**Kick-off: folding-arm cargo quadcopter**

Hill farms and utility crews carry feed, posts and cable to places that no truck reaches. They have asked us for an electric quadcopter with folding arms that lifts 50 kg and travels in a pickup. We expect to build 2,000 a year.

**Flight**
- Payload is 50 kg, on a sling or as an undercarriage module; a module's mass counts as payload.
- It hovers for at least 6 minutes fully loaded, using no more than 80 % of the charge.
- Full thrust is at least 1.7 times the loaded weight.
- It must still be able to land if a battery fails.
- The pilot needs a forward picture by day and night, warning of obstacles ahead, and height over the ground.

**Size and handling**
- Ready to fly, it fits a 3.3 × 3.3 m pad, blades included. Folded, it takes up no more than 1.5 × 1.5 m of floor.
- It weighs at most 50 kg with batteries and without payload, so that two people can lift it.
- One person folds and spreads it without tools. The arms must stay locked in both states.
- Batteries are changed by hand without tools, and nothing lifted in doing so weighs more than 8 kg.

**What it must fit**
- Our undercarriage modules bring the legs. They bolt on from below with four M6 screws, 294 mm apart across and 295 mm along, and need 12 V and CAN.
- Customers' slings end in a ring of 13 mm bar. The pilot must be able to release it under full load.

**Environment**
- It works in rain, wet grass and farm dust.

**Money and means**
- Works cost is at most €6,000 with batteries.
- We make powered farm equipment. We have no staff for laying up composites by hand, and new tooling must pay for itself within 6,000 aircraft.

---

## What 100 kg in the air asks for

At the brief's limits, 50 kg of aircraft and 50 kg of load, each rotor holds 100 × 9.81 / 4 = 245 N in hover. The reserve of 1.7 makes that 417 N. I design the rotors for 520 N and load the structure with 540 N at each motor. The hook carries 490 N.

## Lift, fold and energy: the options

| Choice | Option | At the brief's limits | Result |
|---|---|---|---|
| Rotors | Four, 1.396 m across | 6.1 m² of disc; 2.88 × 2.92 m spread | Chosen |
| | Eight, in pairs on four arms | Same disc area; four more drives of about 3 kg take 45 kg to 57 kg | Too heavy |
| Fold | Down | Tips hang 0.84 m below the hinges | Must be held up to fold |
| | Sideways, one pair mounted higher | Rotors at two heights, taller frame | Loses |
| | Sideways, one pair on leaning pins | One pair rises as it folds | Chosen |
| Blades | Carbon lay-up | 16,000 a year by hand | No staff, too dear |
| | Moulded glass-filled nylon | Heavier, weaker root | Chosen for cost |
| Energy | One battery | About 13 kg, and no spare | Fails twice |
| | Two in parallel | About 6.7 kg each | Chosen |

Losing a rotor means losing the aircraft. Four drives save mass and cost, but the fall could kill, so this stays open: a self-firing parachute that also stops the motors must be added and its opening height tested, and nobody may be under the aircraft when it flies below that height.

## Two long arms on one short side

The hinges on one side are about 350 mm apart, but each arm reaches some 840 mm. The folded arms must therefore cross. The front right and rear left pins lean outward by 9°. Over 140° of fold their rotors rise by about 735 × sin 9° × cos 9° × (1 − cos 140°) = 200 mm. The other two pins are upright, and those arms fold level through 127° underneath. With the blades laid back, the floor area is about 1.2 × 1.3 m. The price is an order of folding, and left and right brackets and sockets that differ.

The latch is a hook on a hand lever. It goes 3° past centre, and a spring leaf keeps it shut. The same lever's prong props a tooth on the folded arm, so one latch locks both states. An eccentric striker sets its draw. Between the ends, friction from a spring washer holds the arm.

## Arm: strong enough, not stiff enough

The tube is 50 × 1.5 mm. Where it leaves the socket, 540 N × 667 mm = 360 N m acts on 2,690 mm³, which gives 134 MPa. 6061-T6 yields at about 240 MPa. That covers full thrust; hover gives 245 × 667 / 2,690 = 61 MPa, and fatigue at the socket's edge must be worked out with the stiffer tube below.

If the hinge pin alone held the arm, each lug would take 540 × 735 / 87.5 = 4.5 kN, or 70 MPa on the 10 × 6.5 mm that bear in the lower one. In fact the pin, the stop face and the latch share it; how they do so must be measured.

Stiffness is the weak point. I estimate a first bending mode of 17 Hz on a rigid root, and the rotors turn at about 18 Hz in empty hover. A 60 mm tube would reach only about 22 Hz, still below the 25 Hz of loaded hover, and would enlarge every fitting. The drawn 50 mm tube would shake near resonance in empty hover and could crack; the flight controller's damped sensors don't cure that. The mode must rise to about 30 Hz, between the 26 Hz of hover at 100 kg and the 36 Hz at which two blades pass in empty hover. That takes a tube and root at least (30 / 17)² = 3.1 times as stiff, larger fittings that still fold past each other, and a vibration test.

## Rotor drive without gears

| | Needed | Available |
|---|---|---|
| Torque, hover at 245 N | 35 × 245 / 520 = 16 N m | 20 N m rated |
| Torque at 417 N | 35 × 417 / 520 = 28 N m | 35 N m peak |
| Speed at full thrust | 2,300 rpm | 70 rpm/V × 48 V = 3,360 rpm unloaded |

A flat outer-rotor motor gives this directly. Two 6003 bearings sit 45 mm apart, and a retainer under the lower one takes the lift. Each motor leans 3° about its arm to help yaw.

## The blade root

A blade with its spar weighs about 372 g, centred 298 mm from the axis. At 2,300 rpm (241 rad/s) it pulls 0.372 × 0.298 × 241² = 6.4 kN. The eye is 15 mm thick and bears on a 12 mm steel sleeve at 6,400 / (12 × 15) = 36 MPa. The M8 bolt sees 6,400 / (2 × 36.6) = 87 MPa in double shear, counted on its thread.

A solid 15 mm moulding would not pack well, so a 6 mm spar is moulded first and a skin of 4.5 mm a side goes over it. Across the hole the mean stress is 6,400 / 441 = 15 MPa, but the hole's edge sees about 3.7 times that, 54 MPa. Wet PA6-GF30 bears about 40 MPa in fatigue. Full thrust lasts seconds, and hover gives about 54 × 245 / 520 = 25 MPa. Bending from the lift comes on top: in hover 122 N, some 420 mm beyond the pin, adds 122 × 420 / (29.4 × 15² / 6) = 46 MPa, which the hole about doubles at its edge to 92 MPa, and a thrown blade could kill. The eye must grow to 6 + 6 × 4.5 = 33 mm by a second and a third skin, so that each shot still packs, with a heavier clamp. That brings hover to about 25 × 15 / 33 + 92 × (15 / 33)² = 30 MPa, and its life still needs a spin test.

## Frame and hook

Two 80 mm channels and three identical cross members carry four cast brackets. At the beam's face each arm brings 540 × 577 mm = 312 N m. Screws 56 mm apart in height, in two columns, take it at 2.8 kN each. Roof plate, floor plate and two cross members form a closed box against twist.

The hook's jaw is concentric with its axis, so the load does not turn it. The servo meets friction only: at a coefficient of 0.2, 490 × 0.2 × (35 + 5) mm = 3.9 N m, against 6 N m rated and 15 N m peak. The ring sits in a 16 mm slot.

## Batteries and leads

Each pack holds 13 cells, 48 V and 20 Ah. Loaded hover draws about 275 A, which one pack must carry if the other fails; the cells' 25 C is only a peak rating. Once the voltage sags, a 300 A fuse would be too small, so each pack has one of 500 A. Its plugs, rated 300 A, are then too small as well, and must still grow. Guides locate the pack; its socket floats 1 mm and follows. A sprung pawl locks it.

Supply leads run inside the arms and lie coiled in the tube; the coils pay out what the fold needs. The speed controller drops onto a keyed plug in the top of the tube.

## How 2,000 a year are made

| Pieces | Material | Process and what it asks |
|---|---|---|
| Beams, arm tubes | 6061-T6 | Sawn stock, jig-drilled; one beam serves both sides |
| Cross members | 6061-T6 | Extruded with screw ports |
| Brackets, motor mounts, motor castings, latch levers | A380 | Die-cast with draft; seats, slots and holes machined |
| Arm sockets; propeller clamps | 6061-T6; 7075-T6 | Forged, then machined |
| Blades and spars | PA6-GF30 | Moulded in two shots; the thicker eye takes two more |
| Nose tub, battery guides, pawls | PA6-GF30 | Moulded |
| Shells and covers | PC-ABS | Moulded in thin, even walls |
| Hinge pins | 420 stainless | Cold-headed, hardened, ground |
| Floor, roof, hook cheeks | 5052-H32 | Laser-cut; cheeks bent |

One lever serves both hands, and one battery guide serves front and rear, which saves tools. Motor windings and magnets, bearings, cells, connectors, radars, camera and flight controller are bought.

## Building and mending it

Beams, cross members and brackets come first, then floor, module socket, power board, hook and nose. The arms are finished on the bench and pinned on. Roof, battery guides and shells follow, then propellers and packs. Two screws free the hood; four screws and the motor's plug free a speed controller.

## Check against the brief

- **50 kg payload:** sized for it; flight to be tested.
- **6 minutes:** 1,920 Wh × 0.8 / 13.2 kW = 7.0 minutes, or 7.0 × 0.953^1.5 = 6.5 if the changes bring it to 100 kg loaded; to be tested.
- **Thrust 1.7:** 4 × 520 / (95.3 × 9.81) = 2.2 by calculation; to be tested.
- **Landing on one battery:** missed. Once the cells sag to 3.2 V, 275 A becomes 275 × 48 / (13 × 3.2) / 0.953^1.5 = 341 A at 100 kg. That would overload a 300 A fuse, and a blown fuse would drop the aircraft, so each pack has one of 500 A, loaded to 341 / 500 = 68 %. But the pack's plugs are rated 300 A, and 341 / 300 is 14 % over: larger plugs, with leads to suit, must be chosen and given room, and the cells' maker must confirm 341 / 20 = 17 C until touchdown; to be tested.
- **Picture, obstacles, height:** met in equipment, with a camera and two lamps, a forward radar and a radar altimeter; range to be tested.
- **Pad:** met, 2.88 × 2.92 m on 3.3 × 3.3 m.
- **Folded floor area:** met, about 1.2 × 1.3 m of the 1.5 × 1.5 m allowed.
- **50 kg empty:** about 45.3 kg as drawn, which is 14 % over my budget of 39.6 kg. Parachute, arms, blade roots, leads and plugs must share the 4.7 kg left, and the parachute may take most of it; to be weighed, and any excess must come out of the frame and castings.
- **Folding without tools, locked both ways:** met; lever force to be tested.
- **Batteries:** met, about 6.7 kg each against 8 kg, released by thumb.
- **Module:** bolting met, with four M6 nuts on 294 × 295 mm. 12 V and CAN reach a socket under the floor, left of the hook; its mating plug comes in the box, for the module's own lead. The 12 V rail of 3 A serves either hook or module, not both at once.
- **Ring and release:** met for a 13 mm ring; release under load to be tested.
- **Rain, wet grass and dust:** gaskets, grommets and drains are fitted, but the packs have drain holes in their floors, so on wet grass they need a module's legs; to be tested.
- **€6,000:** not costed, and the parachute adds to it. Moulded blades, drawn tubes and shared parts serve it.
- **Tooling payback:** not costed. Pieces that serve both sides serve it. Works cost and payback must both be worked out from quotes before tools are ordered.

Without a module the aircraft rests on its packs and arm tips, which suits a bench and not a field. Sling flights therefore need a module of bare legs, so that no landing crushes the cells; it counts as payload.

The model that follows doesn't have the parachute, stiffer arms, thicker eyes, larger pack plugs and leads, or legs. I won't release it for flight without them.

design.py (build123d, millimetres) builds the pieces and their assembly, and ends with product, the parts list, where each made piece names the folder of its shop programs. Its other words: bodies: what moves as one, the first standing still; joins: how the copies of a body hold; joints: a tree, each at 0 in the pose drawn; stops: copies that meet at the end of a range; springs: their two ends; cables: drawn only; order: each copy with the way it comes from, and how far; show: about six seconds of the product at work; bends: pressed aside as the other moves; yearly: how many are made in a year; spec: the ratings, loads, sizes and flows of such a product; drives: what moves each axis; tools: tool points with their payload; balances: it walks, flies, swims or balances. Part 1 of 4:

FILE: design.py
"""Folding-arm cargo quadcopter for 50 kg: the flight platform with its two batteries."""

import math
from functools import cache

from build123d import *


# ---- Layout: x to the right, y rearward, z up from the underside of the batteries
ROTOR_X, ROTOR_Y = 740, 760
ARM_Z, ARM_ANGLE, ARM_LENGTH = 155, 49.5, 735  # length from the hinge to the rotor
MOTOR_LEAN = 3  # about the arm, for yaw
CORNERS = [(-1, -1), (1, -1), (-1, 1), (1, 1)]  # front left, front right, rear left, rear right
HANDS = [-sx * sy for sx, sy in CORNERS]  # 1: the arm folds, and its rotor turns, anticlockwise
WALL, DRAFT = 2.4, 1  # of the mouldings
CLEAR = {3: 3.4, 4: 4.5, 5: 5.5, 6: 6.6, 8: 9}
PILOT, SMALL_PILOT = 2.8, 2.2  # for the 3.5 and 2.9 mm tapping screws
PITCH = {3: 0.5, 4: 0.7, 5: 0.8, 6: 1, 8: 1.25, 12: 1}

# ---- Frame
FRAME_Z = 150
BEAM_X, BEAM_W, BEAM_H, BEAM_T = 163, 30, 80, 4
BEAM_FRONT, BEAM_REAR, BEAM_CAP_L, BEAM_CAP_RIB = -140, 284, 45, 14
BEAM_TOP = FRAME_Z + BEAM_H / 2
CROSS_Y, REAR_CROSS_Y = 72, 258
CROSS_W, CROSS_H, CROSS_FLANGE, CROSS_WEB, PORT_BULB = 26, 71.6, 5, 2, 11
CROSS_L = 2 * (BEAM_X - BEAM_T)
CROSS_TOP, CROSS_BOTTOM = FRAME_Z + CROSS_H / 2, FRAME_Z - CROSS_H / 2
CROSS_ROW, CROSS_WAY, PORT_DEPTH = 8.5, 25, 24  # screw rows in the flanges; cable way in the web
BOLT_ROW, NUT_COLUMN = 28, 118
WAY_Y, WAY_UP, WAY_D = 45, 16, 27  # where each harness passes beam and bracket
DOWEL_Y, DOWEL_D, DOWEL_PRESS, DOWEL_SLIP = (66, 126), 8, 7.96, 8.02  # two dowels take the twist of each bracket's foot
FLANGE_X = 147  # screw row in the beam's flanges
SHELL_SCREW_Y, SIDE_SCREW_Y, END_SCREW_Y = (-88, 40), -28, (152, 214)
FLOOR_T, FLOOR_X, TONGUE_X, TONGUE_Y = 2.5, 131, 85, -142
FLOOR_SCREW_X, HOOK_SCREW_X, GUIDE_SCREW_X = (70, 118), 21, (39, 97)
ROOF_T, ROOF_SCREW_X, ROOF_WAY_D = 1.5, (39, 97, 124), 36  # roof, floor and two cross members make a closed box, which takes the twist
TUB_SCREWS = [(s * 70, y) for s in (-1, 1) for y in (-102, -130)]
FLOOR_WAY, FLOOR_WAY_D, BOOT_H = (76, 40), 24, 11  # right for the hook's plug, left for the module's
MODULE_Y, CLINCH_D = (-105, 190), 8.7  # the module, with its legs, hangs on four M6 nuts in the beams
MODULE_SOCKET, MODULE_SOCKET_SIZE, MODULE_SOCKET_SCREW_X = (-76, 4), (40, 28, 38), 13  # ahead of the left way, whose lead enters it from behind

# ---- Arm hinge: X along the arm from the hinge, Y toward the side to which it folds
HINGE_Y = 46
HINGE_X, HINGE_LEAN, FOLD = {1: 0, -1: 6}, {1: 9, -1: 0}, {1: 140, -1: 127}  # by hand: a right arm folds first, and its lean lifts it over the left arm of that side, which folds level
MID = FRAME_Z - ARM_Z
BRACKET_BACK, BRACKET_END, BRACKET_WEB_Y, BRACKET_HALF = -204, 21, -38, 43
CHEEK_T, WEB_T, FOOT_T, BRACKET_CHAMFER = 4.2, 3.5, 7, 7
LUG_R, LUG_IN, LUG_OUT = 14, 40, 47.5
LUG_SLOT, LUG_SLOT_R, LUG_SLOT_DEPTH = 12, 3.2, 9  # milled between the lugs for the bushes' flanges
PIN_D, PIN_HEAD, PIN_HEAD_H, PIN_FLATS, PIN_THREAD, PIN_PLAY = 10, 17, 3.5, 14, 14, 0.06
PIN_SHOULDER, HINGE_SPRING_H = 2 * LUG_OUT - 1, 2.4  # the spring washer is 2.6 high when free
PIN_NECK, PIN_NECK_L = 7.2, 1.3  # run-out of the rolled M8
BUSH_D, BUSH_PRESS, BUSH_L, BUSH_FLANGE, BUSH_FLANGE_H, BUSH_LEAD = 14, 0.05, 14, 17, 8.9, 0.8
KNUCKLE_R, KNUCKLE_BACK, KNUCKLE_Z, KNUCKLE_SEAT, SPOT_D = 12, {1: 17, -1: 13.5}, (-38.5, 32), 31, 32
KNUCKLE_SLOPE = {1: 24, -1: 4}  # its upper half leans away from the cheek
FINGER_R, FINGER_T, FINGER_TOP, FINGER_LEAD = 27, 11, {1: 32, -1: 37}, {1: -2.8, -1: 1.2}  # meets the rim of the top cheek when the arm is folded
TOOTH_R, TOOTH_TIP, TOOTH_H, TOOTH_DRAFT, TOOTH_PLAY = 23, 8, 12, {1: 16, -1: 2}, 0.3  # the shut lever props a folded arm by this tooth
STUD_PAD_Y, STUD_PAD_W, STUD_PAD_H = 9, 11, 2.3  # gives the antenna its length of thread
HEEL_RIB_X, HEEL_RIB_Y, HEEL_RIB_W, HEEL_RIB_H = -39, 32.5, 2.6, 12  # stops the open lever
FLANGE_BACK, FLANGE_FRONT, FLANGE_Y, FLANGE_Z, STOP_PAD_Y = 22.5, 31, (-39, 44), (-48, 44), -8
COLLAR_R, COLLAR_END, COLLAR_END_R = 36, 68, 32
TAIL_TOP, TAIL_T, TAIL_R = -11, 12, 9.5
FORGE_DRAFT = 2
TUBE_D, TUBE_WALL, TUBE_START, TUBE_L, SOCKET_WAY = 50, 1.5, 25, 630, 44
GLUE_GAP = 0.4  # takes drawn tube to EN 754-7, and leaves a bond line of 0.2
ROOT_BOLT_X, ROOT_BOLT_SEAT, ROOT_BOLT_HEAD, BOLT_FIT = 46, 33.5, 11.2, 5.1

# ---- Arm latch: an over-centre hook on a lever, and a leaf that keeps the lever shut
LEVER_AT, LEVER_OPEN, LATCH_PIN_D = (-58, 33), 30, 8
STRIKER_REACH, STRIKER_ANGLE, PAST_CENTRE = 28, -50, 3
STRIKER_SHANK, STRIKER_PLAY, STRIKER_THROW, STRIKER_COLLAR, STRIKER_H, STRIKER_SLOT = 10, 0.06, 0.6, (12, 1.5), 11, 1.5
HUB_R, HUB_HALF, HOOK_T, HOOK_FINGER, HOOK_BACK = 7.5, 37.8, 7, 14, 22
PRONG_L, PRONG_TIP, PRONG_LEAN = 50, (-7, -0.5), 5  # its end is square to the lever's pin, so that the load doesn't open it
PADDLE_L, PADDLE_HEEL, PADDLE_Y, PADDLE_T, PADDLE_HALF, PADDLE_TIP_HALF = 90, 18, 13, 4, 31, 21
LEAF_T, LEAF_W, LEAF_R, LEAF_Z, LEAF_X, LEAF_FOOT, LEAF_SCREW = 0.6, 16, 2.5, -13, -149.5, 24, 15
LEAF_RAMP_Y, LEAF_RAMP, LEAF_LEAD = 44.1, 5.5, 11

# ---- Bracket cover and antennas
SEAM_X, COVER_H, COVER_SCREW = -119, 10, (-109, -2)
ANTENNA_AT, PLINTH = (-19, 2), [(25, 0), (24, 19), (19, 21), (17.5, 30)]
ANTENNA_SEAT, STUD_D, STUD_L = 30, 6, 7
GNSS_D, GNSS_H, RADIO_D, RADIO_H, ANTENNA_HEX = 24, 64, 16, 78, (27, 12)

# ---- Motor mount and tip guard: X along the arm from the rotor axis
MOUNT_X, MOUNT_WALL, MOUNT_FLARE, SEAT_R = (-268, 48), 2, 10, 25.1
DECK_Z, RAMP_X, MOTOR_Z, MOTOR_FLANGE_R, MOTOR_FLANGE_T = 27, (-96, -64), 67, 72, 4
MOTOR_SCREWS = [(a * 41, b * 47) for a in (-1, 1) for b in (-1, 1)]
MOTOR_DOWELS, MOTOR_DOWEL, MOTOR_DOWEL_PRESS, MOTOR_DOWEL_SLIP = [(s * 24, s * 60) for s in (-1, 1)], (4, 6), 3.97, 4.02
SPOUT_X, SPOUT_D, SPOUT_Z = -73, 9, -45  # drains the trough
TIP_BOLT_X, TIP_PAD_Y = (-135, -218), 30.5
TIP_SLEEVE_D, TIP_SLEEVE_WALL, TIP_SLEEVE_L = 8, 1.4, 49.5
TUBE_WAY_X, TUBE_WAY_D, TUBE_LANE = -194, 28, 8.5
HOOD_D, HOOD_FLANGE, PLUG_NOSE, PLUG_PLAY, SOCKET_H = 27, 34, (25, 14), 0.2, 12.5  # the harness plug
BACKPLATE_HALF, BACKPLATE_Z, KEEL_Y, KEEL_Z = 35, -46, 15, -33
GUARD_ROWS = [(-58, 38, 52), (-20, 39, 51), (14, 40, 52), (32, 41, 55), (46, 42, 59), (60, 42, 59)]  # z, half width, length
GUARD_Z, GUARD_R, GUARD_EDGE = (-56, 58), 19, 7
GUARD_SCREW_Z, GUARD_RECESS, GUARD_SLOT = (-14, 8), (34, -41, 21, 44), (11, -24, 17)  # width, bottom, top and the recess's floor
GUARD_NOTCH = (20, 22)  # width and length, in the top

# ---- Speed controller
ESC_X, ESC_HALF, ESC_H, ESC_WALL, ESC_ROOF = (-267, -98), 35, 23, 2.2, 3
GASKET_T, GASKET_SET, GASKET_LIP, ESC_SHOULDER_D = 3, 2, 1, 5  # shoulder screws squeeze the foam by a third
ESC_FLOOR_T = 1
FIN_X, FIN_COUNT, FIN_PITCH, FIN_T, FIN_H = (-206, -102), 9, 7.4, 2.2, 8
HUMP_X, HUMP_HALF, HUMP_H = (-241, -210), 24, 10
ESC_SCREWS = [(x, s * 29.7) for x in (-108, -232) for s in (-1, 1)]
ESC_BOARD_SCREWS = [(x, s * y) for x, y in ((-109, 18.5), (-189, 22.2)) for s in (-1, 1)]
ESC_BOARD_X, ESC_BOARD_HALF, ESC_BOARD_T, ESC_BOARD_Z = (-261, -104), 30, 2, 17
PAD_T, PAD_SET, PAD_X, PAD_HALF = 1.5, 1.2, (-181, -115), 17.5
ESC_NOTCH, BRIDGE_X, PHASE_PITCH, PHASE_Z, SUPPLY_Y, SUPPLY_HOLE = 5.8, (-170, -148, -126), 12, 8, 7.5, 4.4
SUPPLY_D, SIGNAL_D, PHASE_D, PHASE_HOLE, PHASE_PLUG_X, PHASE_PLUG_L, LEAD_GRIP = 7, 4, 6, 9, -93, 28, 0.9  # seals are a tenth smaller than what passes them
LAMP_X, LAMP_L, LAMP_W, LAMP_H, LAMP_WINDOW = -255, 66, 21, 10, (10, 44)

# ---- Motor: z from the mount's flange
BASE_FLOOR, BASE_HUB_R, BASE_HUB_H, BASE_BOSS_H, BASE_WAY_R, BASE_WAY_D = 3, 21.5, 55, 12, 36, 22
BEARING_BORE, BEARING_D, BEARING_W, BEARING_SPLIT, BEARING_SEAT, BASE_SHOULDER = 17, 35, 10, 22.5, 34.985, 31  # 6003
STATOR_D, STATOR_BORE, STATOR_Z, STATOR_H, SLOTS, COIL_OVER = 136, 104, 22, 27, 36, 5.5
MAGNETS, AIR_GAP, MAGNET_T, BELL_BORE = 42, 0.6, 3.2, 152
BELL_R, BELL_Z, BELL_SIDE_Z, BELL_TOP, BELL_SEAT_R = 80, 11, 55, 78, 32
VENTS, VENT_R, VENT_SIZE = 36, 70.6, (4.6, 7.5)
SHAFT_HEAD, SHAFT_HEAD_H, SHAFT_PRESS, SHAFT_END, SHAFT_TAP, SHAFT_HOLLOW = 22, 4, 0.04, 0.5, 20, (11, 48)
SHAFT_SEAT, SHAFT_STEP = 17.5, 57  # the bell's seat is larger than the journal, which passes it freely
SPACER_D, SPACER_COLLAR, SEAT_LEAD, SKIRT_BORE, SKIRT_LEAD = 21, (30.2, 2, 4.5), 0.8, 155, (18, 21)
RING_SCREWS = [(0, s * 63) for s in (-1, 1)]

# ---- Propeller, 55 x 24 inch: x along the blades, z from the top of the bell
PIVOT_X, CLAMP_T, CLAMP_END_R, CLAMP_BOSS_H, PROP_SCREW = 68, 7, 19, 1.5, 16
CLAMP_HOLE_X, CLAMP_HOLE_D = 19, 6
ROOT_T, ROOT_R, SHIM_T, SHIM_D, SLEEVE_D, SLEEVE_BORE = 15, 21, 1, 34, 12, 8.1
NECK_END, NECK_RUN_OUT = 60, 100  # the root keeps the eye's thickness through the neck, and then thins into the aerofoil
BLADE_PLAY, CORD_BORE, CORD, CORD_GROOVE = 0.2, 24, 2.5, (3, 1.8)  # an O-ring, squeezed by a fifth, gives the blade its friction
CLAMP_GAP = ROOT_T + 2 * SHIM_T + BLADE_PLAY
TRIM_SCREW_X, TRIM_HOLE_L, TRIM_BOSS_D, BLADE_FOLD = 30, 7.2, 8, [-109, 129]
BLADE_ROWS = [  # from the pivot: x, leading edge y and z, trailing edge y and z, thickness
    (12, 17, 0, -17, 0, 10), (32, 20, 0.5, -22, -0.5, 12.6), (52, 25, 2.5, -33, -6, 15), (72, 31, 6.5, -48, -17, 14.6), (95, 38, 9.5, -61, -28, 12.4),
    (122, 42, 12, -66, -33, 10.6), (160, 43, 12, -64, -30, 10), (232, 42, 10, -59, -22, 9.2), (332, 40, 7.5, -52, -14.5, 8), (432, 36, 5, -43, -10.5, 6.6),
    (532, 30, 3, -34, -8.3, 4.8), (580, 27, 2, -30, -7.2, 3.8), (608, 23, 1, -28, -6.5, 3), (622, 13, -0.8, -27, -6.3, 2.4), (630, -4, -3.2, -26, -6.2, 1.8)]
CAMBER, TRAILING_T, THICKEST_AT, BLADE_STEP = 0.045, 0.9, 0.2, 24  # thickest at a fifth of the chord, so that the blade twists about its line of lift
SPAR_END, SPAR_CHORD, SPAR_EYE_D, SKIN_T, THIN_SKIN_T = 490, (0.05, 0.56), 19, 3.1, 2.1  # the skin thins toward the spar's end
SPAR_T = 6  # at most; in the eye and the neck the skin makes up the rest

# ---- Body shells
SHELL_PLAN = [(131, 57), (131, 14), (131, -147), (101, -149), (80, -192), (80, -300), (74, -378)]
SHELL_WAIST = [(130, 56), (130, 14), (126, -144), (100, -148), (79, -191), (79, -300), (73, -377)]
SHELL_CROWN = [(104, 54), (61, 12), (56, -60), (50, -130), (46, -185), (46, -300), (44, -370)]
SHELL_WAIST_Z, SHELL_TOP = 222, 293
LEDGE = [(-42, SHELL_TOP), (-156, 214), (-300, 214), (-380, 196)]  # y and z of the face on which the hood lies
HOOD_ROWS = [(-43, 45, 38, 301), (-70, 57, 45, 299), (-138, 93, 52, 292), (-156, 102, 53, 287), (-192, 67, 53, 274), (-262, 66, 53, 249), (-292, 76, 53, 238), (-364, 72, 54, 212), (-379, 70, 54, 203)]  # y, half width at the rim and at the top, top
HOOD_SCREW = (73.5, -246)
HATCH = [(30, -72), (60, -165), (44, -200), (44, -335)]
TUB_PLAN = [(131, -86), (131, -147), (101, -149), (80, -192), (80, -300), (74, -378)]
TUB_WELLS = [(s * x, y) for s in (-1, 1) for x, y in ((79, -162), (60, -290))]
TUB_WALL, TUB_DRAFT, TUB_FOOT, TUB_FOOT_SIZE = 2, 1.5, (111, -123), (30, 10)
TUB_VENT, TUB_VENT_D = (14, 27), 5  # a breather in each shoulder, from its top corner
SIDE_X, SIDE_HUMP_X, SIDE_OUT_X, SIDE_Y, SIDE_TOP_Y, SIDE_Z, SIDE_TOP = 132.5, 168, 201, 135, 66, 193, 238
END_COVER_X, END_COVER_H, HORN_Y, HORN_KNEE, HORN_TOP, HORN_HOLE = (132, 166), 10, 226, 46, 80, (155, 250)

# ---- Nose
CONTROLLER_Y, CONTROLLER_SIZE, CONTROLLER_SCREWS = -198, (110, 84, 38), (45, 26)
MODEM_Y, MODEM_SIZE, MODEM_SCREW_X = -312, (84, 54, 26), 34
TERRAIN_Y, TERRAIN_SIZE, TERRAIN_SCREW_X = -264, (76, 52, 20), 26
NOSE_T, NOSE_R, NOSE_Y, NOSE_FOOT_Y, NOSE_FOOT_HALF, NOSE_SCREW = 3, 3, -383, -326, 40, (24, -358)
RADOME_Z, RADOME_HALF, RADOME_H, RADOME_L = 158, 86, 76, 88
RADOME_SCREW, NOSE_EAR = (11, 18), (20, 60)
RADAR_SIZE, RADAR_SCREW_X = (130, 50, 40), 45
CAMERA_Y, CAMERA_SIZE = -452, (116, 44, 36)

# ---- Batteries and their bay
PACK_X, PACK_Y, PACK_HALF, PACK_LONG, TONGUE_HALF, TONGUE_LONG = 68, 165, 61, 77, 36, 103
SHELF_Z, CASE_H, LID_H, PACK_DRAFT, CASE_WALL = 202, 292, 15, 0.6, 2.2
LID_FOAM, LID_FOAM_SET, LID_FOAM_W = 2, 1.4, 3.2
LID_Z = CASE_H + LID_FOAM_SET
PACK_TOP = LID_Z + LID_H
LID_LUG_X, CARRIER_LUG_Y, PACK_LUG = 22, 35, (5.6, 7.5, 13)
CATCH_X, CATCH_W, CATCH_OUT, CATCH_RAMP, CATCH_HOOK = 46.5, 14, 5, 18, 8  # a ledge at each front corner, so that a pack fits either bay; it slopes in toward the wall
HANDLE_X, HANDLE_W, HANDLE_L, HANDLE_H, HANDLE_SCREW_Y = 16, 23, 196, 12, 86
TRAY_X, TRAY_HALF, TRAY_RIM, TRAY_T, WELL_X, WELL_HALF, WELL_DEPTH = (-54, 26.5), 65, 3.5, 1.6, (-20, 25), 48, 30
TRAY_RIBS, TRAY_RIB_PITCH, TRAY_RIB_H = 13, 10, 4.5
CELLS, CELL_SIZE, FOAM_T, CARRIER_T = 13, (7.2, 130, 230), 5, 2
CELL_PAD, CELL_PAD_Z = (12, 120, 190), 35  # foam on the stack's faces takes its tolerance, and a swelling of 8 %
CELL_RIB_AT, CELL_RIB_H, CELL_PLAY = 24, 40, 1
CELL_POST_D, CELL_POSTS, CELL_LEAD = 12, {1: (44, -9), -1: (44, 22)}, (-14, 60)
FUSE_PITCH, FUSE_TAB, TERMINAL_SIZE, TERMINAL_HOLE = 50.8, 1.6, (13, 10), 8.5  # a MEGA fuse
SWITCH_D, SWITCH_Z, SWITCH_L, PACK_DRAIN = 12, 280, 18, (40, 68.5)
BMS_SIZE, BMS_TONGUE, BMS_HOLES, BMS_PROP_Y = (54, (-71, 66), 2), (28, -98), [(-47, -64), (-47, 59), (47, 59), (30, -42)], 40
BMS_PAD, BMS_PAD_SET = (32, 72, 3), 2.4
BMS_TOP = PACK_TOP - WELL_DEPTH - BMS_PAD_SET
BMS_Z = BMS_TOP - BMS_SIZE[2]
BMS_POLE, BMS_LEAD_HOLE, BMS_BALANCE, BMS_SWITCH, BMS_SIGNAL = 14, 6.8, (CELL_LEAD[0], 60), (14, 60), (0, -80)
CONTACT_Y, CONTACT_NECK, CONTACT_SCREW_X, CONTACT_DEPTH, CONTACT_H = 91, (38, 13), 26.5, 16, 26
CONTACT_PLAY, CONTACT_LEAD, SOCKET_FLOAT, GUIDE_PLAY = 0.15, 2, 1, 0.3  # the guides locate a pack, and the socket follows it
GUIDE_TOP, POST_X, POST_STEP, CENTRE_POST_TOP, DIVIDER_TOP = PACK_TOP + 2, 131, 6, 264, 290
PAWL_AT, PAWL_X, PAWL_W, PAWL_PIN, PAWL_PIN_PRESS, PAWL_OPEN = (79.5, 213), 20, 18, (6, 65), 5.95, 5  # y and z of the pin
PAWL_HUB_R, PAWL_STEM, PAWL_HEAD, PAWL_TOP, PAWL_BITE, PAWL_PLAY = 6, 10, 13, 311, 4.3, 0.5
PAWL_SPRING, PAWL_SPRING_Z, PAWL_PEG_D = (8, 0.9, 5, 18.5), 250, 5.6  # outside, wire, coils and free length: 18 N shut and 28 N open

# ---- Power board
POWER_SIZE, POWER_Z, POWER_SCREWS = (236, 110, 2.4), CROSS_BOTTOM + 10, [(x, s * 48) for x in (-110, -42, 42, 110) for s in (-1, 1)]
ARM_PLUG, ARM_PLUG_SIZE = (98, 28), (13, 25, 22, 6, 7)  # width, length, height, the poles' place and their holes; it passes the beam's hole
PACK_PLUG, PACK_PLUG_SIZE = (PACK_X - 4, -8), (16, 32, 24, 8, 8.5)
ARM_SIGNAL, PACK_SIGNAL, AVIONICS_PLUGS, SIGNAL_PLUG_H = (80, 24), (60, -28), [(s * 12, -36) for s in (-1, 1)], 10

# ---- Load hook
HOOK_Z, HOOK_OPEN, JAW_T, JAW_R, JAW_HUB_R = 86, 46, 8, (35, 46), 11
HOOK_CHEEK_T, HOOK_CHEEK_R, HOOK_GAP, HOOK_FLANGE, HOOK_LONG, HOOK_DROP = 3, 3, 10.2, 29, 74, 51
LOAD_SLOT, LOAD_SLOT_TOP, JAW_ANGLES = 16, -20, (150, 214, 243, 293, 298)  # takes a ring of 13 mm, 7 mm under the servo; spoke, heel, throat and the two corners of the tip
JOURNAL_D, JOURNAL_L, HOOK_BUSH_D, DRIVER_WAY, SERVO_SIZE, SERVO_SCREWS = 10, 4.1, 12, 6.5, (46, 65, 30), [(42, s * 9) for s in (-1, 1)]
OUTPUT_D, OUTPUT_HEX, OUTPUT_HEX_L, OUTPUT_TAP, HEX_PLAY = 8, 6, 15.5, 10, 0.06


# ---- Sketch and feature helpers
def sin(angle):
    return math.sin(math.radians(angle))


def cos(angle):
    return math.cos(math.radians(angle))


def tan(angle):
    return math.tan(math.radians(angle))


def polar(r, angle, centre=(0, 0)):
    return centre[0] + r * cos(angle), centre[1] + r * sin(angle)


def both_sides(half):
    return [*half, *((-x, y) for x, y in reversed(half))]


def rectangle(x0, x1, y0, y1):
    return [(x0, y0), (x1, y0), (x1, y1), (x0, y1)]


def inset(points, by):
    """The polygon with each side moved inward."""
    ps = [Vector(p) for p in points]
    turn = math.copysign(1, sum(a.cross(b).Z for a, b in zip(ps, ps[1:] + ps[:1])))
    normals = [Vector(0, 0, turn).cross((b - a).normalized()) for a, b in zip(ps, ps[1:] + ps[:1])]
    moved = [p + (m + n) * (by / (1 + m.dot(n))) for p, m, n in zip(ps, normals[-1:] + normals, normals)]
    return [(p.X, p.Y) for p in moved]


def outline(points, radius=0, plane=Plane.XY):
    """A polygon on a plane, its corners rounded by one radius, or by one each."""
    ps, corners, edges = [Vector(p) for p in points], [], []
    radii = radius if isinstance(radius, (list, tuple)) else [radius] * len(ps)
    for before, p, after, r in zip(ps[-1:] + ps, ps, ps[1:] + ps[:1], radii):
        a, b = (before - p).normalized(), (after - p).normalized()
        half = a.get_angle(b) / 2
        corners.append((p + a * (r / tan(half)), p + (a + b).normalized() * (r / sin(half) - r), p + b * (r / tan(half))) if r else (p, p, p))
    for (start, middle, end), following, r in zip(corners, corners[1:] + corners[:1], radii):
        edges += [Edge.make_three_point_arc(start, middle, end)] if r else []
        edges.append(Edge.make_line(end, following[0]))
    return plane.location * Face(Wire(edges))


def stack(levels, radius=0, plane=Plane.XY):
    """A ruled loft through outlines, each given as (height, points); its flat sides are true planes."""
    loft = Solid.make_loft([outline(points, radius, plane.offset(z)).outer_wire() for z, points in levels], ruled=True)
    return Solid(Shell([Face(side.outer_wire()) if side.is_planar else side for side in loft.faces()]))


def tapered(points, z0, z1, radius=0, draft=DRAFT, plane=Plane.XY):
    """An extrusion from z0 that narrows toward z1."""
    return stack([(z0, points), (z1, inset(points, abs(z1 - z0) * tan(draft)))], radius, plane)


def parted(points, below, z, above, radius=0, draft=DRAFT):
    """An extrusion that narrows both ways from a parting at z."""
    return stack([(below, inset(points, (z - below) * tan(draft))), (z, points), (above, inset(points, (above - z) * tan(draft)))], radius)


def room(levels, wall=WALL, radius=0, plane=Plane.XY):
    """The hollow of a cup whose outside is stack(levels), open at the first level."""
    way = math.copysign(1, levels[-1][0] - levels[0][0])
    drops = [0, *[0.4 * wall] * (len(levels) - 2), wall]
    radius = [r and max(r - wall, 0.8) for r in radius] if isinstance(radius, list) else radius and max(radius - wall, 0.8)
    return stack([(z - way * drop, inset(points, wall)) for (z, points), drop in zip(levels, drops)], radius, plane)


def drafted(points, z0, z1, draft=DRAFT):
    return [(z0, points), (z1, inset(points, abs(z1 - z0) * tan(draft)))]


def turned(profile, at=(0, 0, 0)):
    """A solid of revolution about z from (radius, z) points."""
    return Pos(*at) * Solid.revolve(outline(profile, 0, Plane.XZ), 360, Axis.Z)


def pin(d, z0, z1, at=(0, 0), draft=0):
    """A round from z0, where it is d across, to z1."""
    return turned([(0, z0), (d / 2, z0), (d / 2 - abs(z1 - z0) * tan(draft), z1), (0, z1)], (*at, 0))


def drilled(d, depth, at=(0, 0, 0), along=(0, 0, -1), drill=None, drill_depth=None):
    """A hole of d, with the drill's point; a tapped one has the tap drill below its thread."""
    drill, drill_depth = drill or d, drill_depth or depth
    step = [(d / 2, depth), (drill / 2, depth)] if drill_depth > depth else []
    return Plane(at, z_dir=along).location * turned([(0, 0), (d / 2, 0), *step, (drill / 2, drill_depth), (0, drill_depth + 0.3 * drill)])


def prism(points, plane, half, radius=0):
    """An outline extruded to both sides of its plane."""
    return Solid.extrude(outline(points, radius, plane.offset(-half)), plane.z_dir * 2 * half)


def block(x0, x1, y0, y1, z0, z1, radius=0):
    return Solid.extrude(outline(rectangle(x0, x1, y0, y1), radius, Plane.XY.offset(z0)), (0, 0, z1 - z0))


def cut(*solids):
    add(list(solids), mode=Mode.SUBTRACT)


def mirrored(piece, about=Plane.XZ):
    with BuildPart() as other:
        add(piece)
        mirror(about=about, mode=Mode.REPLACE)
    return other.part


def screw_well(at, seat, top, d=9, hole=CLEAR[4], wall=2):
    """A sunk screw boss of a cover that lies on z = seat: the boss, and what is cut from it."""
    return pin(d + 2 * wall, seat, top, at, -DRAFT), [pin(d, seat + WALL, top + 1, at, -DRAFT), pin(hole, seat, seat + WALL, at)]


# ---- Places that the pieces share
ROOT_X = ROTOR_X - ARM_LENGTH * cos(ARM_ANGLE)
ROOT_Y = ROTOR_Y - ARM_LENGTH * sin(ARM_ANGLE)
OUTWARD, ALONG_BEAM = Vector(cos(ARM_ANGLE), sin(ARM_ANGLE)), Vector(sin(ARM_ANGLE), -cos(ARM_ANGLE))
FOOT = Plane(OUTWARD * (BEAM_X - ROOT_X) - ALONG_BEAM * ROOT_Y + Vector(0, 0, MID), ALONG_BEAM, OUTWARD)  # the beam's face, as the bracket sees it; its y points down
HINGE = {hand: Pos(x, HINGE_Y, MID) * Rot(0, HINGE_LEAN[hand], 0) for hand, x in HINGE_X.items()}
CHEEK = Pos(0, HINGE_Y, MID + BRACKET_HALF) * Rot(DRAFT, 0, 0) * Pos(0, -HINGE_Y, 0)  # the bracket's drafted top
STRIKER = polar(STRIKER_REACH, STRIKER_ANGLE, LEVER_AT)
TAIL_WAY = {hand: math.degrees(math.atan2(STRIKER[1] - HINGE_Y, STRIKER[0] - x)) for hand, x in HINGE_X.items()}
STRIKER_SEAT = {hand: Pos(*polar(-STRIKER_THROW, way, STRIKER), TAIL_TOP) * Rot(0, 0, way) for hand, way in TAIL_WAY.items()}
STRIKER_LOCK = {hand: seat * Pos(0, 0, -TAIL_T / 2) * Rot(0, 90, 0) for hand, seat in STRIKER_SEAT.items()}
LEAF_KNEE = (LEAF_X, ((BEAM_X - ROOT_X + FOOT_T + LEAF_T / 2) - LEAF_X * cos(ARM_ANGLE)) / sin(ARM_ANGLE))
LEAF_SEAT = Plane(Vector(*LEAF_KNEE, LEAF_Z) + ALONG_BEAM * LEAF_SCREW - OUTWARD * (LEAF_T / 2), ALONG_BEAM, OUTWARD)
ROOT_BOLT = Pos(ROOT_BOLT_X, 0, 0) * Rot(MOTOR_LEAN - 90, 0, 0)
GUARD = Pos(MOUNT_X[1], 0, MOTOR_Z) * Rot(0, DRAFT, 0) * Pos(0, 0, -MOTOR_Z)  # the mount's drafted end


def in_body(x, y):
    """A point of a bracket, as distances from the body's two middle planes."""
    return ROOT_X + OUTWARD.dot(Vector(x, y)), ROOT_Y + ALONG_BEAM.dot(Vector(x, y))


# ---- Frame
BEAM_BOLTS = [(y, s * BOLT_ROW) for y in (-NUT_COLUMN, -CROSS_Y, CROSS_Y, NUT_COLUMN, REAR_CROSS_Y) for s in (-1, 1)]
BEAM_WAYS = [(a * WAY_Y, b * WAY_UP) for a in (-1, 1) for b in (-1, 1)]
BEAM_DOWELS = [(s * y, 0) for s in (-1, 1) for y in DOWEL_Y]
BEAM_TAPS = [(BEAM_X - FLANGE_X, y) for y in (*SHELL_SCREW_Y, SIDE_SCREW_Y, *END_SCREW_Y)]
BEAM_NUTS = [(BEAM_X - FLANGE_X, y) for y in MODULE_Y]
MITRE = Plane((0, BEAM_FRONT, 0), (cos(ARM_ANGLE), sin(ARM_ANGLE), 0), (sin(ARM_ANGLE), -cos(ARM_ANGLE), 0))


def make_side_beam():
    """Stock channel, drilled in both flanges so that it serves either side."""
    with BuildPart() as beam:
        with BuildSketch(Plane.XZ.offset(-BEAM_FRONT)):
            Rectangle(BEAM_W, BEAM_H, align=(Align.MIN, Align.CENTER))
            with Locations((BEAM_T, 0)):
                Rectangle(BEAM_W, BEAM_H - 2 * BEAM_T, align=(Align.MIN, Align.CENTER), mode=Mode.SUBTRACT)
        extrude(amount=BEAM_FRONT - BEAM_REAR)
        split(bisect_by=MITRE, keep=Keep.BOTTOM)
        with BuildSketch(Plane.YZ):
            with Locations(*BEAM_BOLTS):
                Circle(CLEAR[6] / 2)
            with Locations(*BEAM_WAYS):
                Circle(WAY_D / 2)
            with Locations(*BEAM_DOWELS):
                Circle(DOWEL_SLIP / 2)
        extrude(amount=BEAM_T, mode=Mode.SUBTRACT)
        with Locations(*BEAM_TAPS):
            Cylinder(2, BEAM_H, mode=Mode.SUBTRACT)
        with Locations(*BEAM_NUTS):
            Cylinder(CLINCH_D / 2, BEAM_H, mode=Mode.SUBTRACT)
    return beam.part


def make_beam_cap():
    """Closes the beam's mitred nose; two ribs locate it between the flanges."""
    inner = BEAM_H / 2 - BEAM_T - 0.15
    with BuildPart() as cap:
        add(tapered(rectangle(0.5, BEAM_CAP_L, -BEAM_H / 2, BEAM_H / 2), 0, WALL, 2))
        for s in (-1, 1):
            add(tapered(rectangle(BEAM_CAP_RIB, BEAM_CAP_L - 4, *sorted((s * inner, s * (inner - 1.8)))), 0, -4))
    return cap.part


def cross_section():
    """An I section with a screw port at each bolt row."""
    with BuildSketch() as section:
        Rectangle(CROSS_WEB, CROSS_H)
        with GridLocations(0, CROSS_H - CROSS_FLANGE, 1, 2):
            Rectangle(CROSS_W, CROSS_FLANGE)
        with GridLocations(0, 2 * BOLT_ROW + CROSS_FLANGE, 1, 2):
            Rectangle(PORT_BULB, CROSS_FLANGE)
        with GridLocations(0, 2 * BOLT_ROW, 1, 2):
            Circle(PORT_BULB / 2)
            Circle(2.5, mode=Mode.SUBTRACT)
    return section.sketch


CROSS_TAPS = [(s * x, row * CROSS_ROW, side, d) for side, d, places in ((-1, 5, (HOOK_SCREW_X, *FLOOR_SCREW_X)), (1, 4, ROOF_SCREW_X)) for x in places for s in (-1, 1) for row in (-1, 1)]


def make_cross_member():
    with BuildPart() as member:
        extrude(Plane.YZ.location * cross_section(), amount=CROSS_L / 2, both=True)
        Cylinder(CROSS_WAY / 2, CROSS_WEB, rotation=(90, 0, 0), mode=Mode.SUBTRACT)
        with Locations(*[(a * (CROSS_L - PORT_DEPTH) / 2, 0, b * BOLT_ROW) for a in (-1, 1) for b in (-1, 1)]):
            Cylinder(3, PORT_DEPTH, rotation=(0, 90, 0), mode=Mode.SUBTRACT)
        for x, y, side, d in CROSS_TAPS:
            with Locations((x, y, side * (CROSS_H - CROSS_FLANGE) / 2)):
                Cylinder(d / 2, CROSS_FLANGE, mode=Mode.SUBTRACT)
    return member.part


FLOOR_PLAN = both_sides([(FLOOR_X, CROSS_Y + CROSS_W / 2), (FLOOR_X, -CROSS_Y - CROSS_W / 2), (TONGUE_X, -CROSS_Y - CROSS_W / 2), (TONGUE_X, TONGUE_Y)])
FLOOR_SCREWS = [(a * x, b * (CROSS_Y - CROSS_ROW)) for x in FLOOR_SCREW_X for a in (-1, 1) for b in (-1, 1)]
HOOK_SCREWS = [(a * HOOK_SCREW_X, b * (CROSS_Y - CROSS_ROW)) for a in (-1, 1) for b in (-1, 1)]
FLOOR_WAYS = [(s * FLOOR_WAY[0], FLOOR_WAY[1]) for s in (1, -1)]
SOCKET_SCREWS = [(MODULE_SOCKET[0] + s * MODULE_SOCKET_SCREW_X, MODULE_SOCKET[1]) for s in (-1, 1)]


def make_floor_plate():
    with BuildPart() as plate:
        extrude(outline(FLOOR_PLAN, 5), amount=FLOOR_T, dir=(0, 0, 1))
        for places, d in ((FLOOR_SCREWS + HOOK_SCREWS, CLEAR[5]), (TUB_SCREWS + SOCKET_SCREWS, CLEAR[4]), (POWER_SCREWS, 3), (FLOOR_WAYS, FLOOR_WAY_D)):
            with Locations(*places):
                Hole(d / 2)
    return plate.part


GUIDE_SCREWS = [(s * x, row * CROSS_ROW) for s in (-1, 1) for x, row in zip(GUIDE_SCREW_X, (1, -1))]
ROOF_SCREWS = [(s * x, CROSS_ROW - CROSS_Y) for s in (-1, 1) for x in ROOF_SCREW_X]
ROOF_WAYS = [(s * PACK_PLUG[0], PACK_PLUG[1]) for s in (-1, 1)]


def make_roof_plate():
    """Closes the frame's box over the power board, and sheds the rain beside it; the front battery guide's screws hold its rear edge."""
    with BuildPart() as plate:
        with BuildSketch():
            RectangleRounded(2 * FLOOR_X, 2 * CROSS_Y + CROSS_W, 5)
            with Locations(*ROOF_SCREWS, *((x, CROSS_Y + y) for x, y in GUIDE_SCREWS)):
                Circle(CLEAR[4] / 2, mode=Mode.SUBTRACT)
            with Locations(*ROOF_WAYS):
                Circle(ROOF_WAY_D / 2, mode=Mode.SUBTRACT)
        extrude(amount=ROOF_T)
    return plate.part


# ---- Arm hinge
@cache
def bracket_casting(hand, stock=0.0):
    """A channel that is open toward the fold, on a slanted foot."""
    depth, rim = HINGE_Y - BRACKET_WEB_Y, Plane((0, HINGE_Y, MID), (1, 0, 0), (0, -1, 0))
    inner = BRACKET_HALF - CHEEK_T
    with BuildPart() as hollow:
        add(tapered(rectangle(BRACKET_BACK - 20, 60, -inner, inner), 0, depth - WEB_T, draft=1.2, plane=rim))
        chamfer(hollow.edges().filter_by(Axis.X).group_by(Axis.Y)[0], BRACKET_CHAMFER - 2)
        split(bisect_by=FOOT.offset(FOOT_T))
        for x, y, width, heights in ((ANTENNA_AT[0], STUD_PAD_Y, STUD_PAD_W, (inner - STUD_PAD_H, inner + 1)), (HEEL_RIB_X, HEEL_RIB_Y, HEEL_RIB_W, (-inner - 1, HEEL_RIB_H - inner))):
            cut(tapered(rectangle(x - width / 2, x + width / 2, *heights), HINGE_Y - y, depth - 2, draft=-DRAFT, plane=rim))
    with BuildPart() as casting:
        add(tapered(rectangle(BRACKET_BACK, BRACKET_END + depth * tan(DRAFT) + stock, -BRACKET_HALF, BRACKET_HALF), 0, depth, plane=rim))
        chamfer(casting.edges().group_by(Axis.Y)[0].sort_by(SortBy.LENGTH)[-2:], BRACKET_CHAMFER)
        split(bisect_by=FOOT)
        ends = HINGE[hand] * Rot(90, 0, 0) * parted(rectangle(-20, 20, -LUG_OUT - 0.4 - stock, LUG_OUT + 0.4 + stock), -20, 0, 20, draft=1.2)
        add([HINGE[hand] * pin(2 * LUG_R, s * (inner - 2), s * (LUG_OUT + 2)) & ends for s in (-1, 1)])
        cut(hollow.part, tapered(rectangle(-30, 30, -inner, inner), 0, -30, draft=-1.2, plane=rim))
    return casting.part


BRACKET_BOLTS = [(y, s * BOLT_ROW) for y in (CROSS_Y, NUT_COLUMN) for s in (-1, 1)]


@cache
def hinge_bracket(hand):
    """Either hand's bracket, drawn as a right one. The latch pin slips through the top cheek, and is pressed into the lower."""
    hinge = HINGE[hand]
    with BuildPart() as piece:
        add(bracket_casting(hand))
        split(bisect_by=Plane.YZ.offset(BRACKET_END), keep=Keep.BOTTOM)
        cut(*[hinge * pin(2 * LUG_R + 1, s * LUG_OUT, s * (LUG_OUT + 1)) for s in (-1, 1)])
        cut(hinge * Pos(0, LUG_R - LUG_SLOT_DEPTH, 0) * prism(rectangle(-LUG_SLOT, LUG_SLOT, -LUG_IN, LUG_IN), Plane.XZ, LUG_R, LUG_SLOT_R), hinge * pin(PIN_D, -60, 60))
        cut(*[FOOT.location * pin(CLEAR[6], -1, FOOT_T + 1, at) for at in BRACKET_BOLTS], FOOT.location * pin(WAY_D, -1, FOOT_T + 1, (WAY_Y, -WAY_UP)))
        cut(*[FOOT.location * pin(DOWEL_PRESS, -1, FOOT_T + 1, (y, 0)) for y in DOWEL_Y])
        cut(LEAF_SEAT.location * pin(4, -FOOT_T - 1, 1), pin(DOWEL_PRESS, -60, MID, LEVER_AT), pin(DOWEL_SLIP, MID, 60, LEVER_AT))
        cut(CHEEK * pin(4, -CHEEK_T - 2, 1, COVER_SCREW), CHEEK * pin(STUD_D, -STUD_L - 2, 1, ANTENNA_AT))
    return piece.part


def make_bracket_right():
    return hinge_bracket(1)


def make_bracket_left():
    return mirrored(hinge_bracket(-1))


def tail_plan(hand):
    """The striker's arm, from the knuckle inward."""
    way, root, tip = TAIL_WAY[hand], (HINGE_X[hand], HINGE_Y), polar(TAIL_R, TAIL_WAY[hand], STRIKER)
    return [polar(TAIL_R + 1.5, way - 90, root), polar(TAIL_R, way - 90, tip), polar(TAIL_R, way + 90, tip), polar(TAIL_R + 1.5, way + 90, root)]

@cache
def socket_forging(hand, stock=0.0):
    """Collar, flange, knuckle with its stop finger and its tooth, and the striker's arm; parted through the tube's axis."""
    x, (y0, y1), (z0, z1), (low, high), slope = HINGE_X[hand], FLANGE_Y, FLANGE_Z, KNUCKLE_Z, 1.5
    back, pad, lead = x - KNUCKLE_BACK[hand], BRACKET_END - 1.3 - stock, FINGER_LEAD[hand]
    knuckle = [(back, HINGE_Y - KNUCKLE_R), (x + 6, HINGE_Y - KNUCKLE_R), (FLANGE_BACK + 3, 24), (FLANGE_BACK + 3, HINGE_Y - 3), (x + KNUCKLE_R + 3, HINGE_Y + KNUCKLE_R), (back, HINGE_Y + KNUCKLE_R)]
    folded = Pos(x, HINGE_Y) * Rot(0, 0, -FOLD[hand])  # finger and tooth are drawn as they stand when the arm is folded
    face = lambda y: LEVER_AT[0] + PRONG_L - x + TOOTH_PLAY + MID * tan(TOOTH_DRAFT[hand]) + (y + HINGE_Y - LEVER_AT[1]) * tan(PRONG_LEAN)
    with BuildPart() as socket:
        add(parted([(pad, y0), (FLANGE_FRONT, y0), (FLANGE_FRONT, y1), (FLANGE_BACK, y1), (FLANGE_BACK, STOP_PAD_Y), (pad, STOP_PAD_Y - 3)], z0, 0, z1, draft=slope))
        add(prism([(y0 - 1, z0 + 8), (y0 + 8, z0), (y1 - 8, z0), (y1 + 1, z0 + 8), (y1 + 1, z1 - 14), (y1 - 12, z1), (y0 + 12, z1), (y0 - 1, z1 - 12)], Plane.YZ, 50, 5), mode=Mode.INTERSECT)
        add(Rot(0, 90, 0) * turned([(0, FLANGE_FRONT - 3), (COLLAR_R, FLANGE_FRONT - 3), (COLLAR_END_R - 0.3, COLLAR_END + 3), (0, COLLAR_END + 3)]) & parted(rectangle(0, COLLAR_END + 1 + stock, -50, 50), -40, 0, 40, draft=slope))
        add(parted(knuckle, low, 0, high, [10, 0, 0, 0, 0, 10], FORGE_DRAFT))
        cut(prism([(back - 1, 0), (back - 1 + high * tan(KNUCKLE_SLOPE[hand]), high), (back - 1, high)], Plane.XZ, 80))
        add(folded * parted([(-6, -lead), (-FINGER_R, -lead), (-FINGER_R, FINGER_T - lead), (-6, FINGER_T + 3 - lead)], low + 2, 0, FINGER_TOP[hand], [0, 2, 2, 0], FORGE_DRAFT))
        add(folded * tapered([(face(0), 0), (face(-TOOTH_R), -TOOTH_R), (face(-TOOTH_R) + TOOTH_TIP, -TOOTH_R), (KNUCKLE_R, -KNUCKLE_R / 2), (KNUCKLE_R / 2, 0)], 0, -TOOTH_H, draft=TOOTH_DRAFT[hand]))
        add(tapered(tail_plan(hand), TAIL_TOP, TAIL_TOP - TAIL_T, [0, TAIL_R - 2, TAIL_R - 2, 0], 3))
        add(tapered(tail_plan(hand), TAIL_TOP, 0, draft=1.2) & tapered(inset(knuckle, -0.8), TAIL_TOP, 0, [10.5, 0, 0, 0, 0, 10.5], 3))
    return socket.part


@cache
def arm_socket(hand):
    """Either hand's socket, drawn as a right one."""
    hinge, bore = HINGE[hand], (TUBE_D + GLUE_GAP) / 2
    with BuildPart() as socket:
        add(socket_forging(hand))
        split(bisect_by=Plane.YZ.offset(COLLAR_END), keep=Keep.BOTTOM)
        cut(block(BRACKET_END - 5, BRACKET_END, -60, STOP_PAD_Y, -60, 60))
        cut(Rot(0, 90, 0) * turned([(0, BRACKET_END - 2), (SOCKET_WAY / 2, BRACKET_END - 2), (SOCKET_WAY / 2, TUBE_START), (bore, TUBE_START), (bore, COLLAR_END - 1), (bore + 1, COLLAR_END), (0, COLLAR_END)]))
        cut(hinge * pin(BUSH_D, -45, 45), *[hinge * pin(SPOT_D, s * KNUCKLE_SEAT, s * 45) for s in (-1, 1)])
        cut(STRIKER_SEAT[hand] * pin(STRIKER_SHANK, -TAIL_T, 0), STRIKER_LOCK[hand] * pin(4, 0, TAIL_R + 2))
        cut(ROOT_BOLT * pin(5, -40, 0), ROOT_BOLT * pin(CLEAR[5], 0, 40), ROOT_BOLT * pin(ROOT_BOLT_HEAD + 6, ROOT_BOLT_SEAT + 3, ROOT_BOLT_SEAT - 4, draft=45))
    return socket.part


def make_arm_socket_right():
    return arm_socket(1)


def make_arm_socket_left():
    return mirrored(arm_socket(-1))


def make_hinge_bush():
    bore, shank, flange = PIN_D / 2, (BUSH_D + BUSH_PRESS) / 2, BUSH_FLANGE / 2
    with BuildPart() as bush:
        add(turned([(bore, -BUSH_L), (shank - 0.5, -BUSH_L), (shank, 1 - BUSH_L), (shank, 0), (flange, 0), (flange, BUSH_FLANGE_H - BUSH_LEAD), (flange - BUSH_LEAD, BUSH_FLANGE_H), (bore, BUSH_FLANGE_H)]))
    return bush.part


def make_hinge_pin():
    """Its shoulder ends inside the lower lug, so that the nut draws both lugs against the bushes."""
    shank, end = (PIN_D - PIN_PLAY) / 2, -PIN_SHOULDER
    with BuildPart() as hinge_pin:
        with BuildSketch():
            RegularPolygon(PIN_FLATS / 2, 6, major_radius=False)
        extrude(amount=PIN_HEAD_H)
        add(turned([(0, end - PIN_THREAD), (4, end - PIN_THREAD), (4, end - PIN_NECK_L), (PIN_NECK / 2, end - PIN_NECK_L), (PIN_NECK / 2, end), (shank - 0.4, end), (shank, end + 0.8), (shank, 0), (0, 0)]))
    return hinge_pin.part


def make_striker():
    """An eccentric: turning it by its slot sets how hard the latch draws, and a set screw locks it."""
    shank, (collar, height) = (STRIKER_SHANK - STRIKER_PLAY) / 2, STRIKER_COLLAR
    with BuildPart() as striker:
        add(turned([(0, 0.5 - TAIL_T), (shank - 0.5, 0.5 - TAIL_T), (shank, 1 - TAIL_T), (shank, 0), (collar / 2, 0), (collar / 2, height), (0, height)]))
        add(pin(LATCH_PIN_D, height, STRIKER_H, (STRIKER_THROW, 0)))
        with BuildSketch(Plane.XY.offset(STRIKER_H)):
            Rectangle(collar, STRIKER_SLOT)
        extrude(amount=-1.2, mode=Mode.SUBTRACT)
    return striker.part


@cache
def lever_casting():
    """Hub, paddle, the hook for the spread arm and the prong for the folded one; alike above and below, so that it serves both hands."""
    face, throat = STRIKER_REACH * cos(PAST_CENTRE) + LATCH_PIN_D / 2, -STRIKER_REACH * sin(PAST_CENTRE) - LATCH_PIN_D / 2
    hook = [(-2, 5), (-2, throat - HOOK_BACK + 6), (face + HOOK_FINGER, throat - HOOK_BACK - 6), (face + HOOK_FINGER, 7), (face + 1.5, 7), (face, 3), (face, throat), (20, throat), (10, 5)]
    back = PADDLE_Y - PADDLE_T
    with BuildPart() as lever:
        add(parted(rectangle(-PADDLE_L, PADDLE_HEEL, back, PADDLE_Y), -PADDLE_HALF, 0, PADDLE_HALF, draft=DRAFT))
        add(prism([(-PADDLE_L - 1, -PADDLE_TIP_HALF), (-60, -PADDLE_HALF), (30, -PADDLE_HALF), (30, PADDLE_HALF), (-60, PADDLE_HALF), (-PADDLE_L - 1, PADDLE_TIP_HALF)], Plane.XZ, 30), mode=Mode.INTERSECT)
        add(turned([(0, -HUB_HALF), (HUB_R - 0.6, -HUB_HALF), (HUB_R, 0), (HUB_R - 0.6, HUB_HALF), (0, HUB_HALF)]))
        add(parted(rectangle(-2.2, 2.2, 4, back + 1.5), 3 - PADDLE_HALF, 0, PADDLE_HALF - 3))
        add(parted([(-PADDLE_L + 14, back + 1), (-8, -4), (0, -4), (0, back + 1)], -2, 0, 2, draft=2))
        add(Rot(0, 0, STRIKER_ANGLE + PAST_CENTRE) * parted(hook, -HOOK_T / 2, 0, HOOK_T / 2, [0, 8, 16, 6, 0, 0, 3.8, 10, 4], 1.5))
        add(parted([(3, -3.5), (STRIKER_REACH, -4), *((PRONG_L + y * tan(PRONG_LEAN), y) for y in PRONG_TIP), (PRONG_L - 8, PRONG_TIP[1]), (PADDLE_HEEL, 6), (3, 6)], 0.2 - HOOK_T / 2, 0, HOOK_T / 2 - 0.2, [0, 0, 1, 1, 0, 0, 0], 1.5))
        cut(*[pin(LATCH_PIN_D - 0.6, s * HUB_HALF, 0, draft=0.7) for s in (-1, 1)])
    return lever.part


def make_latch_lever():
    with BuildPart() as lever:
        add(lever_casting())
        Hole((LATCH_PIN_D + 0.05) / 2)
    return lever.part


def leaf_line():
    """The middle line of the safety catch: foot, knee, ramp behind the lever's tip, and lead-in."""
    ramp = (LEAF_X, LEAF_RAMP_Y)
    crest = polar(LEAF_RAMP, 45, ramp)
    return [polar(LEAF_FOOT, ARM_ANGLE - 90, LEAF_KNEE), LEAF_KNEE, ramp, crest, polar(LEAF_LEAD, 135, crest)]


def make_safety_catch():
    with BuildPart() as leaf:
        with BuildSketch():
            with BuildLine():
                FilletPolyline(*leaf_line(), radius=LEAF_R + LEAF_T / 2)
            trace(line_width=LEAF_T)
        extrude(amount=LEAF_W / 2, both=True)
        cut(Pos(0, 0, -LEAF_Z) * LEAF_SEAT.location * pin(CLEAR[4], -1, 2))
    return leaf.part


TUBE_HOLES = [(ROOT_BOLT_X, BOLT_FIT), *((ARM_LENGTH + x, TIP_SLEEVE_D + 0.1) for x in TIP_BOLT_X)]


def make_arm_tube():
    with BuildPart() as tube:
        with BuildSketch(Plane.YZ.offset(TUBE_START)):
            Circle(TUBE_D / 2)
            Circle(TUBE_D / 2 - TUBE_WALL, mode=Mode.SUBTRACT)
        extrude(amount=TUBE_L)
        for x, d in TUBE_HOLES:
            with Locations((x, 0, 0)):
                Cylinder(d / 2, TUBE_D + 2, rotation=(90, 0, 0), mode=Mode.SUBTRACT)
        cut(pin(TUBE_WAY_D, 0, TUBE_D, (ARM_LENGTH + TUBE_WAY_X, 0)))
    return tube.part


def make_tip_sleeve():
    """Keeps the mount's bolt from crushing the tube."""
    return ring(TIP_SLEEVE_D, TIP_SLEEVE_D - 2 * TIP_SLEEVE_WALL, TIP_SLEEVE_L)


def make_harness_plug():
    """Bought, moulded on the harness: its hood sits in the tube's hole, which takes the leads' pull, and the controller's floor traps its flange."""
    top, deck = TUBE_D / 2, DECK_Z - PLUG_PLAY
    with BuildPart() as plug:
        add(turned([(0, 4.5), (HOOD_D / 2 - 1, 4.5), (HOOD_D / 2, 5.5), (HOOD_D / 2, top), (HOOD_FLANGE / 2, top), (HOOD_FLANGE / 2, deck), (0, deck)]))
        with BuildSketch(Plane.XY.offset(deck)):
            SlotOverall(*PLUG_NOSE, rotation=90)
        extrude(amount=ESC_Z + ESC_BOARD_Z - ESC_BOARD_T - 3)
        chamfer(plug.edges().group_by(Axis.Z)[-1], 1.5)
    return plug.part


@cache
def make_bracket_cover_right():
    """Fairing on the bracket's top, with the antenna's plinth."""
    end, y0, y1 = BRACKET_END - 1, BRACKET_WEB_Y, HINGE_Y
    at_beam = lambda y: (SIDE_HUMP_X + 1 - ROOT_X - y * sin(ARM_ANGLE)) / cos(ARM_ANGLE)
    knee = (SIDE_HUMP_X + 1 - ROOT_X - SEAM_X * cos(ARM_ANGLE)) / sin(ARM_ANGLE)
    rim = [(SEAM_X, knee), (at_beam(y0), y0), (end, y0), (end, 25), (-2, 29.5), (-12, y1), (SEAM_X, y1)]
    top = [(SEAM_X + 0.5, knee + 0.5), (at_beam(y0 + 11) + 1, y0 + 11), (end - 1, y0 + 11), (end - 1, 24), (-3, 28), (-9.5, y1 - 10), (SEAM_X + 0.5, y1 - 10)]
    levels = [(0, rim), (3, inset(rim, 0.1)), (COVER_H, top)]
    boss, well = screw_well(COVER_SCREW, 0, COVER_H - 1)
    with BuildPart() as cover:
        add(stack(levels))
        add(turned([(0, 0), *PLINTH, (0, ANTENNA_SEAT)], (*ANTENNA_AT, 0)))
        cut(room(levels), turned([(0, 0), *((r - WALL, z and z - WALL * 0.8) for r, z in PLINTH[:-1]), (PLINTH[-1][0] - WALL, ANTENNA_SEAT - WALL), (0, ANTENNA_SEAT - WALL)], (*ANTENNA_AT, 0)))
        add([boss, pin(STUD_D + 5, 0, ANTENNA_SEAT - 1, ANTENNA_AT, -0.6)])
        cut(*well, pin(STUD_D + 0.4, 0, ANTENNA_SEAT, ANTENNA_AT, -0.6))
    return cover.part


def make_bracket_cover_left():
    return mirrored(make_bracket_cover_right())


def antenna(d, height):
    """A bought post on an M6 stud, through which its lead runs."""
    with BuildPart() as post:
        add(turned([(1.4, -ANTENNA_SEAT - STUD_L), (STUD_D / 2, -ANTENNA_SEAT - STUD_L), (STUD_D / 2, 0), (16, 0), (16, 3), (d / 2 + 1, 3), (d / 2, 18), (d / 2 - 0.5, height - 2), (d / 2 - 2.5, height), (0, height), (0, 0), (1.4, 0)]))
        with BuildSketch():
            RegularPolygon(ANTENNA_HEX[0] / 2, 6, major_radius=False)
        extrude(amount=ANTENNA_HEX[1])
    return post.part


# ---- Motor mount, tip guard and speed controller
def trough(r, x0, x1, top, lean=DRAFT):
    """The mount's section, a half round with flared sides, from x0 to x1 with drafted ends."""
    touch = polar(r, -MOUNT_FLARE)
    reach = touch[0] + (top - touch[1]) * tan(MOUNT_FLARE)
    with BuildPart() as solid:
        with BuildSketch(Plane.YZ.offset(x0)):
            with BuildLine():
                ThreePointArc((-touch[0], touch[1]), (0, -r), touch)
                Polyline(touch, (reach, top), (-reach, top), (-touch[0], touch[1]))
            make_face()
        extrude(amount=x1 - x0)
        add(prism([(x0, top), (x0 + (top + 60) * tan(lean), -60), (x1 - (top + 60) * tan(lean), -60), (x1, top)], Plane.XZ, 80), mode=Mode.INTERSECT)
    return solid.part


MOUNT_RIM = [(MOUNT_X[0] - 80, DECK_Z), (RAMP_X[0], DECK_Z), (RAMP_X[1], MOTOR_Z - MOTOR_FLANGE_T), (MOUNT_X[1] + 100, MOTOR_Z - MOTOR_FLANGE_T)]


@cache
def mount_casting(stock=0.0):
    """A trough in which the tube lies: the controller closes its low end, the motor its tower."""
    x0, x1 = MOUNT_X
    under = MOTOR_Z - MOTOR_FLANGE_T
    with BuildPart() as mount:
        add(trough(SEAT_R + MOUNT_WALL, x0 - 0.6, x1, MOTOR_Z))
        for x in TIP_BOLT_X:
            add(prism([(x - 7.5, DECK_Z), (x - 6.5, -6.5), (x + 6.5, -6.5), (x + 7.5, DECK_Z)], Plane.XZ, TIP_PAD_Y))
        add([pin(9, DECK_Z, 8, at, DRAFT) for at in ESC_SCREWS])
        add(GUARD * stack([(BACKPLATE_Z, rectangle(-3.1, 0, 2 - BACKPLATE_HALF, BACKPLATE_HALF - 2)), (under, rectangle(-3.1 - (under - BACKPLATE_Z) * tan(1.6), 0, -BACKPLATE_HALF, BACKPLATE_HALF))]))
        for s in (-1, 1):
            add(stack([(-15, rectangle(RAMP_X[0] - 25, x1 - 3, s * KEEL_Y - 1.6, s * KEEL_Y + 1.6)), (KEEL_Z, rectangle(RAMP_X[0] + 5, x1 - 3, s * KEEL_Y - 1, s * KEEL_Y + 1))]))
        add(pin(SPOUT_D, -SEAT_R, SPOUT_Z, (SPOUT_X, 0), 2))
        cut(pin(SPOUT_D / 2, 1 - SEAT_R, SPOUT_Z, (SPOUT_X, 0), 1.5))
        cut(prism([*MOUNT_RIM, (MOUNT_RIM[-1][0], 100), (MOUNT_RIM[0][0], 100)], Plane.XZ, 80))
        add(pin(2 * MOTOR_FLANGE_R, under, MOTOR_Z + stock, draft=2))
        cut(trough(SEAT_R, x0 - 20, x1 - MOUNT_WALL - 0.8, MOTOR_Z + 2) & block(x0 - 30, RAMP_X[1] - 9, -80, 80, -60, 100))
        cut(trough(SEAT_R, RAMP_X[1] - 20, x1 - MOUNT_WALL - 0.8, MOTOR_Z + 2))
        within = trough(SEAT_R + 1, x0, x1, DECK_Z)
        add([pin(8.4, DECK_Z, -8, at, -0.6) & within for at in ESC_SCREWS])
    return mount.part
